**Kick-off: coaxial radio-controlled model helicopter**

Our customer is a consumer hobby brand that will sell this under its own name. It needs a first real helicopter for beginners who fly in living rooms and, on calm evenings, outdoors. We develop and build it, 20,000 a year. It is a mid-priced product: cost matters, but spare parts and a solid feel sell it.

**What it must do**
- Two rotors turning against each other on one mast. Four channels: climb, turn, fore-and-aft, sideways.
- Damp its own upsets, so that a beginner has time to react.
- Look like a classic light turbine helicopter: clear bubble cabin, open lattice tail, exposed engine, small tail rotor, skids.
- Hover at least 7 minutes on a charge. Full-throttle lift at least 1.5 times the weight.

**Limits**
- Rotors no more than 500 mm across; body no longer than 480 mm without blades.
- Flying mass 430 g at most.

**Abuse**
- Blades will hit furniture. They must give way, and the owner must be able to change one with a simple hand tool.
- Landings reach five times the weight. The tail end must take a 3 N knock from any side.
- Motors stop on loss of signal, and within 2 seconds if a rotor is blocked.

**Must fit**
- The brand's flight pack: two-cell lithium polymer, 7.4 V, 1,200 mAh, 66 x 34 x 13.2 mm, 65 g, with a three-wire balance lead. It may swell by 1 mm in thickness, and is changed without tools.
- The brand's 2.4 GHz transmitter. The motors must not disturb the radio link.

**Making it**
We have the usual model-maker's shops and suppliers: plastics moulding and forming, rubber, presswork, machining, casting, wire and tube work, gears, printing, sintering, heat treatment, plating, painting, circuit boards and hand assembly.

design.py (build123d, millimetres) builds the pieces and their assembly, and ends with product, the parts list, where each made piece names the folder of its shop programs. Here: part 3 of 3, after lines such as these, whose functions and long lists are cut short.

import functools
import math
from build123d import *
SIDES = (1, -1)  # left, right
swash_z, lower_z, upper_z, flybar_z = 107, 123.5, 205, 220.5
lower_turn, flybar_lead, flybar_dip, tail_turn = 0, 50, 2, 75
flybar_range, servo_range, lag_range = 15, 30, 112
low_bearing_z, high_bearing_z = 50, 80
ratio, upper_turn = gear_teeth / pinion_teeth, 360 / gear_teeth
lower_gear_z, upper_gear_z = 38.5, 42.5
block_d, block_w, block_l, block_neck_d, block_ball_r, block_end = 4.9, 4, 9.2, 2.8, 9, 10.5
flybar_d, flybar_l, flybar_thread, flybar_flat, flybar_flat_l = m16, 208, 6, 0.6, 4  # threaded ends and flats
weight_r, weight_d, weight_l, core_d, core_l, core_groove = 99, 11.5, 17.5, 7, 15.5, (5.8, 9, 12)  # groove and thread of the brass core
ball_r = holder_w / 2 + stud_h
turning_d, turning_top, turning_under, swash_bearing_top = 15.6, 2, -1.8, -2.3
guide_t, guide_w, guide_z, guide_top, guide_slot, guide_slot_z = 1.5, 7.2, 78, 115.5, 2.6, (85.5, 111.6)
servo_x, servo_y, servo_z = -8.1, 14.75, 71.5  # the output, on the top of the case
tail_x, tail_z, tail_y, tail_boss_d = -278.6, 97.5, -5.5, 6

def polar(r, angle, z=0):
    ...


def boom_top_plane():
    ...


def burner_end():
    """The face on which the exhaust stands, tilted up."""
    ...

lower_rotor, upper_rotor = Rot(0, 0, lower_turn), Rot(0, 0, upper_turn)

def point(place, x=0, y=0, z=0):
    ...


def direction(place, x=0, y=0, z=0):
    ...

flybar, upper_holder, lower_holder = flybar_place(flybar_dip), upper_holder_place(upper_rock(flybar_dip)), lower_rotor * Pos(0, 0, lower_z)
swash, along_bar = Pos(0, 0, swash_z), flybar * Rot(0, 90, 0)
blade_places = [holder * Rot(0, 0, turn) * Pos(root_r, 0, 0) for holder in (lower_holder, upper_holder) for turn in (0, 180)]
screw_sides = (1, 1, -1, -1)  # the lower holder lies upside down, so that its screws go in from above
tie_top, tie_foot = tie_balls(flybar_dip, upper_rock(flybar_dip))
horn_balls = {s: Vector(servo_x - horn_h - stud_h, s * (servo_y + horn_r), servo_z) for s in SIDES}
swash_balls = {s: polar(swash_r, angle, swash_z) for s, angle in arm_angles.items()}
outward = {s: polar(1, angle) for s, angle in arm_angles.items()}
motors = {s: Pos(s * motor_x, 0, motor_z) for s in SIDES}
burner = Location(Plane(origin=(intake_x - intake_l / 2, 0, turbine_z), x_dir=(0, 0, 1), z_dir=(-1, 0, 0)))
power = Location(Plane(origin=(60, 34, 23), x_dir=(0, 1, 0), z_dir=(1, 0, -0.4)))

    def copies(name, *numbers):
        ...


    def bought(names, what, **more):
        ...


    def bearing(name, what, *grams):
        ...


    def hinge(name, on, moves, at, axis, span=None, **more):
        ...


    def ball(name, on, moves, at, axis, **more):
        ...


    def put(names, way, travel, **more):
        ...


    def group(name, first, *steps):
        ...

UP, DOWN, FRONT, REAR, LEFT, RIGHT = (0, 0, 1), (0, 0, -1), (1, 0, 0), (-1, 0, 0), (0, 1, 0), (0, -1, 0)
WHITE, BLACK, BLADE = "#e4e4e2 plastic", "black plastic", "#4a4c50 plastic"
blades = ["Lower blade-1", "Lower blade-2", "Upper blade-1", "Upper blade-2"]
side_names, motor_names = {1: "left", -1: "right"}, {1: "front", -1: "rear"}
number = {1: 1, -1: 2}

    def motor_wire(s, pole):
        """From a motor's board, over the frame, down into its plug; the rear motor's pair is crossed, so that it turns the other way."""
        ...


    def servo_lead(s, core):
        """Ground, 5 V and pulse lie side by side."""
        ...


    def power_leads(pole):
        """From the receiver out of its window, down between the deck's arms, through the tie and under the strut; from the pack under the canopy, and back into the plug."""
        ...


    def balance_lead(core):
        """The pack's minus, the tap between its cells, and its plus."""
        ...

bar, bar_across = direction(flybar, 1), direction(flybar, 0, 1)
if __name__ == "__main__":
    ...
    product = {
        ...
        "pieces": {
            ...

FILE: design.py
            **bearing("Main", "flanged ball bearing MF105ZZ 5x10x4", 1, 0.38), **bearing("Small", "ball bearing MR63ZZ 3x6x2.5", 0.2, 0.08), **bearing("Swash", "ball bearing 6700 10x15x3", 0.95, 0.5),
            **bought(["Motor socket"], "XT30UPB board socket, 2 pins, 15 A, 30 A peak", finish="#e0b820 plastic", material="PA6", grams=0.7),
            **bought(["Motor plug"], "XT30U plug, 2 pins, 15 A, 30 A peak", finish="#e0b820 plastic", material="PA6", grams=0.8),
            **bought(["Servo header"], "pin header 1x3, 2.54 mm", finish=BLACK, material="PA6", grams=0.2),
            **bought(["Servo plug"], "servo plug, 3 pins at 2.54 mm", finish=BLACK, material="PA6", grams=0.4),
            **bought(["Power socket"], "XT30U socket with sleeve, 2 pins, 15 A, 30 A peak", finish="#c0281e plastic", material="PA6", grams=0.9),
            **bought(["Power plug"], "XT30U plug with sleeve, 2 pins, 15 A, 30 A peak", finish="#c0281e plastic", material="PA6", grams=1),
            **bought(["Shim"], "shim washer 5x6.6x0.5", finish="copper", material="copper", grams=0.06),
            **bought(["Spacer"], "spacer tube 1.8x2.4x2.2", finish="brass", material="brass", grams=0.04),
            **bought(["Cable tie"], "cable tie 1.8 mm", finish=WHITE, material="PA6", grams=0.05),
            **bought(["Pivot pin"], "grooved pin ISO 8745 2x10", finish="steel", material="steel", grams=0.25),
            **bought(["Guide pin"], "grooved pin ISO 8741 2.5x8", finish="steel", material="steel", grams=0.3),
            **bought(["Grommet"], "rubber grommet 3.2 mm", finish="black rubber", material="rubber", grams=0.04),
            **bought(["Foam tape"], "double-sided foam tape 1 mm", finish="black rubber", material="foam", grams=0.1),
            # Every thread in metal gets threadlocker: screws, set screws, ball studs and the flybar's ends
            **bought(["Motor screw"], "ISO7045 M3x4"), **bought(["Servo screw", "Guide screw", "Tray screw"], "ISO7045 M2x5"), **bought(["Strut screw"], "ISO7045 M2x8"),
            **bought(["Insulator"], "NYLON M6"), **bought(["Plate screw"], "ISO7045 M1.6x5"), **bought(["Canopy screw"], "ISO7045 M1.6x6"),
            **bought(["Root screw", "Turbine screw"], "TAPPING 1.7x5"), **bought(["Case screw", "Tail screw"], "TAPPING 1.7x10"),
            **bought(["Set screw"], "ISO4026 M1.6x2"), **bought(["Shaft screw"], "ISO4026 M2x3"), **bought(["Tie rod"], "ROD M1.6x8"),
        },
        "bodies": {
            "frame": ["Main frame-1"],
            # The swash ball is a sliding fit, which friction carries round with the shaft
            "lower rotor": ["Hollow shaft-1", "Upper gear-1", "Gear hub-1", "Shim-1", "Collar-1", "Bearing holder-1", "Swash ball-1", "Lower hub-1", "Link driver-1",
                            *copies("Main bearing inner", 1, 2), *copies("Small bearing outer", 1, 2), *copies("Set screw", 1, 2, 3, 4, 5), *copies("Pivot bush", 1, 2)],
            "upper rotor": ["Inner shaft-1", "Lower gear-1", "Gear ring-1", "Upper hub-1", *copies("Small bearing inner", 1, 2), *copies("Shaft screw", 1, 2, 3, 4),
                            *copies("Pivot bush", 3, 4), *copies("Flybar screw", 1, 2)],
            **{f"{motor_names[s]} motor": [f"Motor shaft-{number[s]}", f"Pinion-{number[s]}"] for s in SIDES},
            "lower holder": ["Blade holder-1", *copies("Pivot pin", 1, 2), *copies("Blade screw", 1, 2), *copies("Ball stud", 9, 10)],
            "upper holder": ["Blade holder-2", *copies("Pivot pin", 3, 4), *copies("Blade screw", 3, 4), "Ball stud-11"],
            **{f"blade {k + 1}": [name] for k, name in enumerate(blades)},
            "flybar": ["Flybar block-1", "Flybar-1", *copies("Weight core", 1, 2), *copies("Weight sleeve", 1, 2)],
            "flybar link": ["Rod end-5", "Rod end-6", "Tie rod-1"],
            "turning ring": ["Turning ring-1", "Ball keeper-1", "Swash bearing inner-1", *copies("Ball stud", 5, 6, 7, 8)],
            "fixed ring": ["Fixed ring-1", "Swash bearing outer-1", "Guide pin-1", *copies("Ball stud", 3, 4)],
            **{f"{side_names[s]} link": [f"Link-{number[s]}"] for s in SIDES},
            **{f"{side_names[s]} horn": [f"Servo horn-{number[s]}", f"Ball stud-{number[s]}"] for s in SIDES},
            **{f"{side_names[s]} rod": [f"Servo rod-{number[s]}", *copies("Rod end", number[s], number[s] + 2)] for s in SIDES},
            "tail rotor": ["Tail rotor-1"],
        },
        "joins": [
            *[[f"Main bearing outer-{n}", "Main frame-1", "press"] for n in (1, 2)],
            *[[f"Pinion-{n}", f"Motor shaft-{n}", "press"] for n in (1, 2)],
            *[[f"Motor board-{n}", f"Motor-{n}", "solder"] for n in (1, 2)],
            ["Upper gear-1", "Gear hub-1", "overmould"], ["Flybar block-1", "Flybar-1", "overmould"], ["Bearing holder-1", "Hollow shaft-1", "press"],
            *[[f"Pivot bush-{n}", ("Lower hub-1", "Upper hub-1")[n > 2], "press"] for n in (1, 2, 3, 4)],
            ["Small bearing outer-1", "Gear hub-1", "press"], ["Small bearing outer-2", "Bearing holder-1", "press"],
            ["Guide pin-1", "Fixed ring-1", "press"], ["Ball keeper-1", "Turning ring-1", "glue"], ["Link driver-1", "Lower hub-1", "glue"],
            ["Swash bearing inner-1", "Turning ring-1", "glue"], ["Swash bearing outer-1", "Fixed ring-1", "glue"],  # retaining compound
            *[[f"Pivot pin-{n}", f"Blade holder-{(n + 1) // 2}", "press"] for n in (1, 2, 3, 4)],
            *[[f"Weight sleeve-{n}", f"Weight core-{n}", "overmould"] for n in (1, 2)],
            *[[f"Skid-{n}", f"Strut-{k}", "glue"] for n in (1, 2) for k in (1, 2)],
            ["Battery-1", "Battery tray-1", "snap"], ["Cable tie-1", "Strut-2", "tie"],
            ["Foam tape-1", "Receiver shelf-1", "glue"], ["Case front-1", "Foam tape-1", "glue"],
            *[[f"{name}-{n}", "Receiver board-1", "solder"] for name in ("Motor socket", "Servo header") for n in (1, 2)],
            # The plugs hold by their contact springs, and come out by hand
            *[[f"{plug}-{n}", f"{mate}-{n}", "press"] for plug, mate in (("Motor plug", "Motor socket"), ("Servo plug", "Servo header")) for n in (1, 2)],
            ["Power plug-1", "Power socket-1", "press"],
            ["Left canopy-1", "Right canopy-1", "glue"],
            *[[f"{side} boom side-1", other, "glue"] for side in ("Left", "Right") for other in ("Boom root-1", "Boom top-1", "Tail guard-1")],
            ["Left boom side-1", "Right boom side-1", "glue"], ["Tail guard-1", "Boom top-1", "glue"], ["Boom top-1", "Boom root-1", "glue"],
            *[[f"Turbine {name}-1", "Turbine intake-1", "glue"] for name in ("base", "drum", "burner")], ["Turbine exhaust-1", "Turbine burner-1", "glue"],
        ],
        "joints": [
            hinge("lower rotor", "frame", "lower rotor", (0, 0, high_bearing_z), UP),
            hinge("upper rotor", "frame", "upper rotor", (0, 0, upper_gear_z), UP),  # its bearings turn with the hollow shaft; its angle is taken from the frame
            *[hinge(f"{motor_names[s]} motor", "frame", f"{motor_names[s]} motor", motors[s].position, UP) for s in SIDES],
            *[hinge(f"{side_names[s]} servo", "frame", f"{side_names[s]} horn", (servo_x, s * servo_y, servo_z), (s, 0, 0), [-servo_range, servo_range]) for s in SIDES],
            *[ball(f"{side_names[s]} rod", f"{side_names[s]} horn", f"{side_names[s]} rod", horn_balls[s], REAR) for s in SIDES],
            ball("swashplate", "frame", "fixed ring", swash.position, outward[0]),  # its ball rides on the hollow shaft, at the height that the two links give it
            hinge("swash bearing", "fixed ring", "turning ring", (0, 0, swash_z + swash_bearing_top), UP),
            hinge("lower rocking", "lower rotor", "lower holder", lower_holder.position, direction(lower_holder, 1)),
            *[ball(f"{side_names[s]} link", "lower holder", f"{side_names[s]} link", point(lower_holder, 0, s * ball_r), direction(lower_holder, 0, s)) for s in SIDES],
            hinge("flybar teeter", "upper rotor", "flybar", flybar.position, direction(flybar, 0, 1), [-flybar_range - flybar_dip, flybar_range - flybar_dip]),
            hinge("upper rocking", "upper rotor", "upper holder", upper_holder.position, direction(upper_holder, 1)),
            ball("flybar link", "flybar", "flybar link", tie_top, direction(flybar, -1)),
            *[hinge(f"lag {k + 1}", ("lower holder", "upper holder")[k // 2], f"blade {k + 1}", place.position, direction(place, 0, 0, 1), [-lag_range, lag_range],
                    holds_by="load") for k, place in enumerate(blade_places)],  # the spin pulls the blades straight
            hinge("tail rotor", "frame", "tail rotor", (tail_x, tail_y, tail_z), RIGHT),
        ],
        "stops": [{"joint": "flybar teeter", "at": s * flybar_range - flybar_dip, "between": ["Flybar block-1", "Upper hub-1"]} for s in SIDES]
        + [{"joint": f"lag {k + 1}", "at": s * lag_range, "between": [name, f"Blade holder-{k // 2 + 1}"]} for k, name in enumerate(blades) for s in SIDES],
        "loops": [
            *[{"type": "ball", "between": [f"{side_names[s]} rod", "fixed ring"], "at": list(swash_balls[s]), "axis": list(outward[s])} for s in SIDES],
            *[{"type": "ball", "between": [f"{side_names[s]} link", "turning ring"], "at": list(point(swash * lower_rotor, 0, s * ball_r)), "axis": list(direction(lower_rotor, 0, s))} for s in SIDES],
            {"type": "ball", "between": ["flybar link", "upper holder"], "at": list(tie_foot), "axis": list(direction(upper_holder, 0, -1))},
        ],
        "followers": [{"joint": "swashplate.lean", "between": ["Guide pin-1", "Swash guide-1"], "pushed": True}],  # the slot keeps the fixed ring from turning
        "couples": [
            {"follows": "front motor", "drive": "upper rotor", "ratio": -ratio, "between": ["Pinion-1", "Lower gear-1"]},
            {"follows": "rear motor", "drive": "lower rotor", "ratio": -ratio, "between": ["Pinion-2", "Upper gear-1"]},
        ],
        "drives": [
            {"joint": "upper rotor", "by": ["Motor-1", "Motor shaft-1"], "rated": 0.08, "peak": 0.25, "speed": 12000},
            {"joint": "lower rotor", "by": ["Motor-2", "Motor shaft-2"], "rated": 0.08, "peak": 0.25, "speed": 12000},
            *[{"joint": f"{side_names[s]} servo", "by": [f"Servo-{number[s]}", f"Servo horn-{number[s]}"], "rated": 0.1, "peak": 0.12, "speed": 545} for s in SIDES],
        ],
        "balances": True,
        # Rails: the pack gives 7.4 V and 24 A at most, through the red XT30 (15 A, 30 A peak) and a 15 A fuse on the receiver. Both motors take 7 A in hover and 12 A at full throttle.
        # A motor takes 3.5 A at its rotor's rated torque and 11 A at the peak. The controller reads each motor's shunt, holds it to 11 A, and stops both after a second over 7 A (a blocked rotor).
        # From the pack, a step-down converter makes 5 V, 2 A for the servos (0.7 A each when stalled), and a regulator of its own 3.3 V, 60 mA for radio, gyro and controller.
        # Front and rear motor: one transistor switch and one XT30 each, a pink and a white wire to the motor's board. Left and right servo: a three-wire lead each, with 5 V and the pulse.
        # Gyro and radio sit on the receiver's board. There are no brakes, encoders or fans; the motors stop on loss of signal or below 6 V, and the red plug cuts all.
        "cables": [*[motor_wire(s, pole) for s in SIDES for pole in SIDES], *[servo_lead(s, core) for s in SIDES for core in (-1, 0, 1)], *[lead for pole in SIDES for lead in power_leads(pole)],
                   *[balance_lead(core) for core in (-1, 0, 1)]],
        "order": [
            {"put": ["Main frame-1"]},
            put(["Main bearing outer-1", "Main bearing inner-1"], DOWN, 25), put(["Main bearing outer-2", "Main bearing inner-2"], UP, 10),
            *[step for n in (1, 2) for step in (
                group(f"servo {n}", [f"Servo-{n}", f"Servo horn-{n}"], put(f"Ball stud-{n}", REAR, 6)), put(f"@servo {n}", (LEFT, RIGHT)[n - 1], 20),
                put(copies("Servo screw", 2 * n - 1, 2 * n), REAR, 7))],
            *[step for n in (1, 2) for step in (
                group(f"motor {n}", [f"Motor-{n}", f"Motor shaft-{n}"], put(f"Pinion-{n}", DOWN, 10), put(f"Insulator-{n}", UP, 8), put(f"Motor board-{n}", UP, 8)), put(f"@motor {n}", UP, 50),
                put(copies("Motor screw", 2 * n - 1, 2 * n), DOWN, 20))],
            group("hollow shaft", "Gear hub-1", put("Upper gear-1", DOWN, 6),  # the gear is moulded on
                  put(["Small bearing outer-1", "Small bearing inner-1"], DOWN, 6), put("Hollow shaft-1", UP, 6),
                  *[put(f"Set screw-{3 + number[s]}", direction(lower_rotor, 0, s), 6) for s in SIDES], put("Shim-1", UP, 155)),
            put("@hollow shaft", DOWN, 170), put("Collar-1", UP, 120), put("Set screw-1", direction(lower_rotor, 0, 1), 6),
            group("swashplate", "Turning ring-1", put("Swash ball-1", DOWN, 10), put("Ball keeper-1", DOWN, 6), *[put(f"Ball stud-{5 + k}", polar(1, lower_turn + a), 5) for k, a in enumerate((90, -90, 0, 180))],
                  put(["Swash bearing outer-1", "Swash bearing inner-1"], DOWN, 6), put("Fixed ring-1", DOWN, 12),
                  *[put(f"Ball stud-{2 + number[s]}", outward[s], 5) for s in SIDES], put("Guide pin-1", outward[0], 5)),
            put("@swashplate", UP, 100),
            group("lower head", "Lower hub-1", *[put(f"Pivot bush-{number[s]}", direction(lower_holder, s), 5) for s in SIDES], put("Blade holder-1", DOWN, 14), put("Link driver-1", DOWN, 5),
                  *[put(f"Pivot pin-{number[s]}", direction(lower_holder, s), 24) for s in SIDES], *[put(f"Ball stud-{8 + number[s]}", direction(lower_holder, 0, s), 5) for s in SIDES]),
            put("@lower head", UP, 90), *[put(f"Set screw-{1 + number[s]}", direction(lower_rotor, 0, s), 6) for s in SIDES],
            put("Bearing holder-1", UP, 10), put(["Small bearing outer-2", "Small bearing inner-2"], UP, 6),
            group("upper head", "Upper hub-1", *[put(f"Pivot bush-{2 + number[s]}", direction(upper_holder, s), 5) for s in SIDES], put("Inner shaft-1", DOWN, 15),
                  *[put(f"Shaft screw-{2 + number[s]}", direction(upper_rotor, 0, s), 6) for s in SIDES], put("Blade holder-2", UP, 25),
                  *[put(f"Pivot pin-{2 + number[s]}", direction(upper_holder, s), 24) for s in SIDES], put("Ball stud-11", direction(upper_holder, 0, -1), 5)),
            put("@upper head", UP, 175),
            put("Lower gear-1", DOWN, 15), put("Gear ring-1", DOWN, 10), *[put(f"Shaft screw-{number[s]}", direction(upper_rotor, 0, s), 6) for s in SIDES],
            {"put": ["Swash guide-1"], "path": [[0, 0, guide_t + 1], list(outward[0] * 10)]}, put("Guide screw-1", UP, 8),
            *[put(f"Link-{number[s]}", direction(lower_rotor, 0, s), 10) for s in SIDES],
            *[step for s in SIDES for step in (
                group(f"{side_names[s]} rod", f"Servo rod-{number[s]}", put(f"Rod end-{number[s]}", horn_balls[s] - swash_balls[s], 6), put(f"Rod end-{number[s] + 2}", swash_balls[s] - horn_balls[s], 6)),
                put(f"@{side_names[s]} rod", (-1, 0.4 * s, 0), 5))],
            group("flybar", "Flybar-1", put("Flybar block-1", bar, flybar_l / 2 + block_end + 1)),  # the block is moulded on
            put("@flybar", UP, 10), *[put(f"Flybar screw-{number[s]}", bar_across * s, 6) for s in SIDES],
            group("flybar link", "Tie rod-1", put("Rod end-5", tie_top - tie_foot, 6), put("Rod end-6", tie_foot - tie_top, 6)), put("@flybar link", -bar, flybar_l / 2),
            *[step for s in SIDES for step in (
                group(f"weight {number[s]}", f"Weight core-{number[s]}", put(f"Weight sleeve-{number[s]}", bar * s, weight_l)),  # the sleeve is moulded on
                put(f"@weight {number[s]}", bar * s, 8))],
            group("turbine", "Turbine base-1", put("Turbine intake-1", UP, 5), put("Turbine drum-1", FRONT, 8), put("Turbine burner-1", REAR, 8),
                  put("Turbine exhaust-1", direction(burner * Location(burner_end()), 0, 0, 1), 5)),
            group("tail", "Boom root-1", put("Left boom side-1", LEFT, 25), put("Tail guard-1", RIGHT, 15), put("Right boom side-1", RIGHT, 25), put("Boom top-1", boom_top_plane().z_dir, 10),
                  put("Tail rotor-1", RIGHT, 10), put("Tail screw-1", RIGHT, 12), put("@turbine", UP, 10), put(copies("Turbine screw", 1, 2), UP, 8),
                  put("Rear plate-1", FRONT, 10), put(copies("Root screw", 1, 2, 3, 4), FRONT, 25)),
            put("@tail", REAR, 30),
            put("Left plate-1", LEFT, 15), put("Right plate-1", RIGHT, 15), put(copies("Plate screw", 1, 2, 3), LEFT, 8), put(copies("Plate screw", 4, 5), RIGHT, 8),
            put("Receiver shelf-1", DOWN, 10),
            group("landing gear", "Skid-1", put("Strut-2", REAR, 110), put("Strut-1", REAR, 35), put("Skid-2", FRONT, 110)), put("@landing gear", DOWN, 10),
            put("Battery tray-1", DOWN, 35), put(copies("Strut screw", 1, 2, 3, 4), DOWN, 30), put(copies("Tray screw", 1, 2), DOWN, 30),
            put("Foam tape-1", UP, 5),
            group("receiver", "Receiver board-1", put(copies("Motor socket", 1, 2) + copies("Servo header", 1, 2), LEFT, 5), put("Case back-1", RIGHT, 8), put("Case front-1", LEFT, 15), put(copies("Case screw", 1, 2), RIGHT, 12)),

            put("@receiver", UP, 10), put(copies("Motor plug", 1, 2) + copies("Servo plug", 1, 2), LEFT, 12), {"put": ["Cable tie-1"], "in_place": "tied"},
            group("canopy", "Left canopy-1", put("Right canopy-1", RIGHT, 10), put(copies("Grommet", 1, 2), LEFT, 5), put(copies("Grommet", 3, 4), RIGHT, 5),
                  put(copies("Spacer", 1, 2), LEFT, 5), put(copies("Spacer", 3, 4), RIGHT, 5)), put("@canopy", FRONT, 75),
            put(copies("Canopy screw", 1, 2), LEFT, 8), put(copies("Canopy screw", 3, 4), RIGHT, 8),
            *[step for k, place in enumerate(blade_places) for step in (put(blades[k], direction(place, 1), 12), put(f"Blade screw-{k + 1}", direction(place, 0, 0, screw_sides[k]), 7))],
            put("Battery-1", REAR, 80), put("Balance plug-1", LEFT, 10), put("Power socket-1", LEFT, 10), put("Power plug-1", direction(power, 0, 0, 1), 8),
        ],
        "show": [{"move": {"lower rotor": -360 * turns, "upper rotor": 360 * turns, "tail rotor": 540 * turns, "left servo": left * servo_range, "right servo": right * servo_range,
                           "flybar teeter": teeter}, "seconds": 1, "steady": True}
                 for turns, left, right, teeter in ((0.4, 0, 0, 0), (1.2, 1, -1, 10), (2.1, -1, 1, -14), (3.3, 1, 1, 6), (4.4, -1, -1, -6), (5, 0, 0, 0))],
        # Loads in flight at 2000 rpm: the flybar's gyroscopic moment and a blade's drag, as forces at their tips.
        "spec": {"grams": 359, "volts": 7.4, "loads": [{"joint": "flybar teeter", "newtons": 2}, *[{"joint": f"lag {k + 1}", "newtons": 2} for k in range(len(blades))]]},
    }
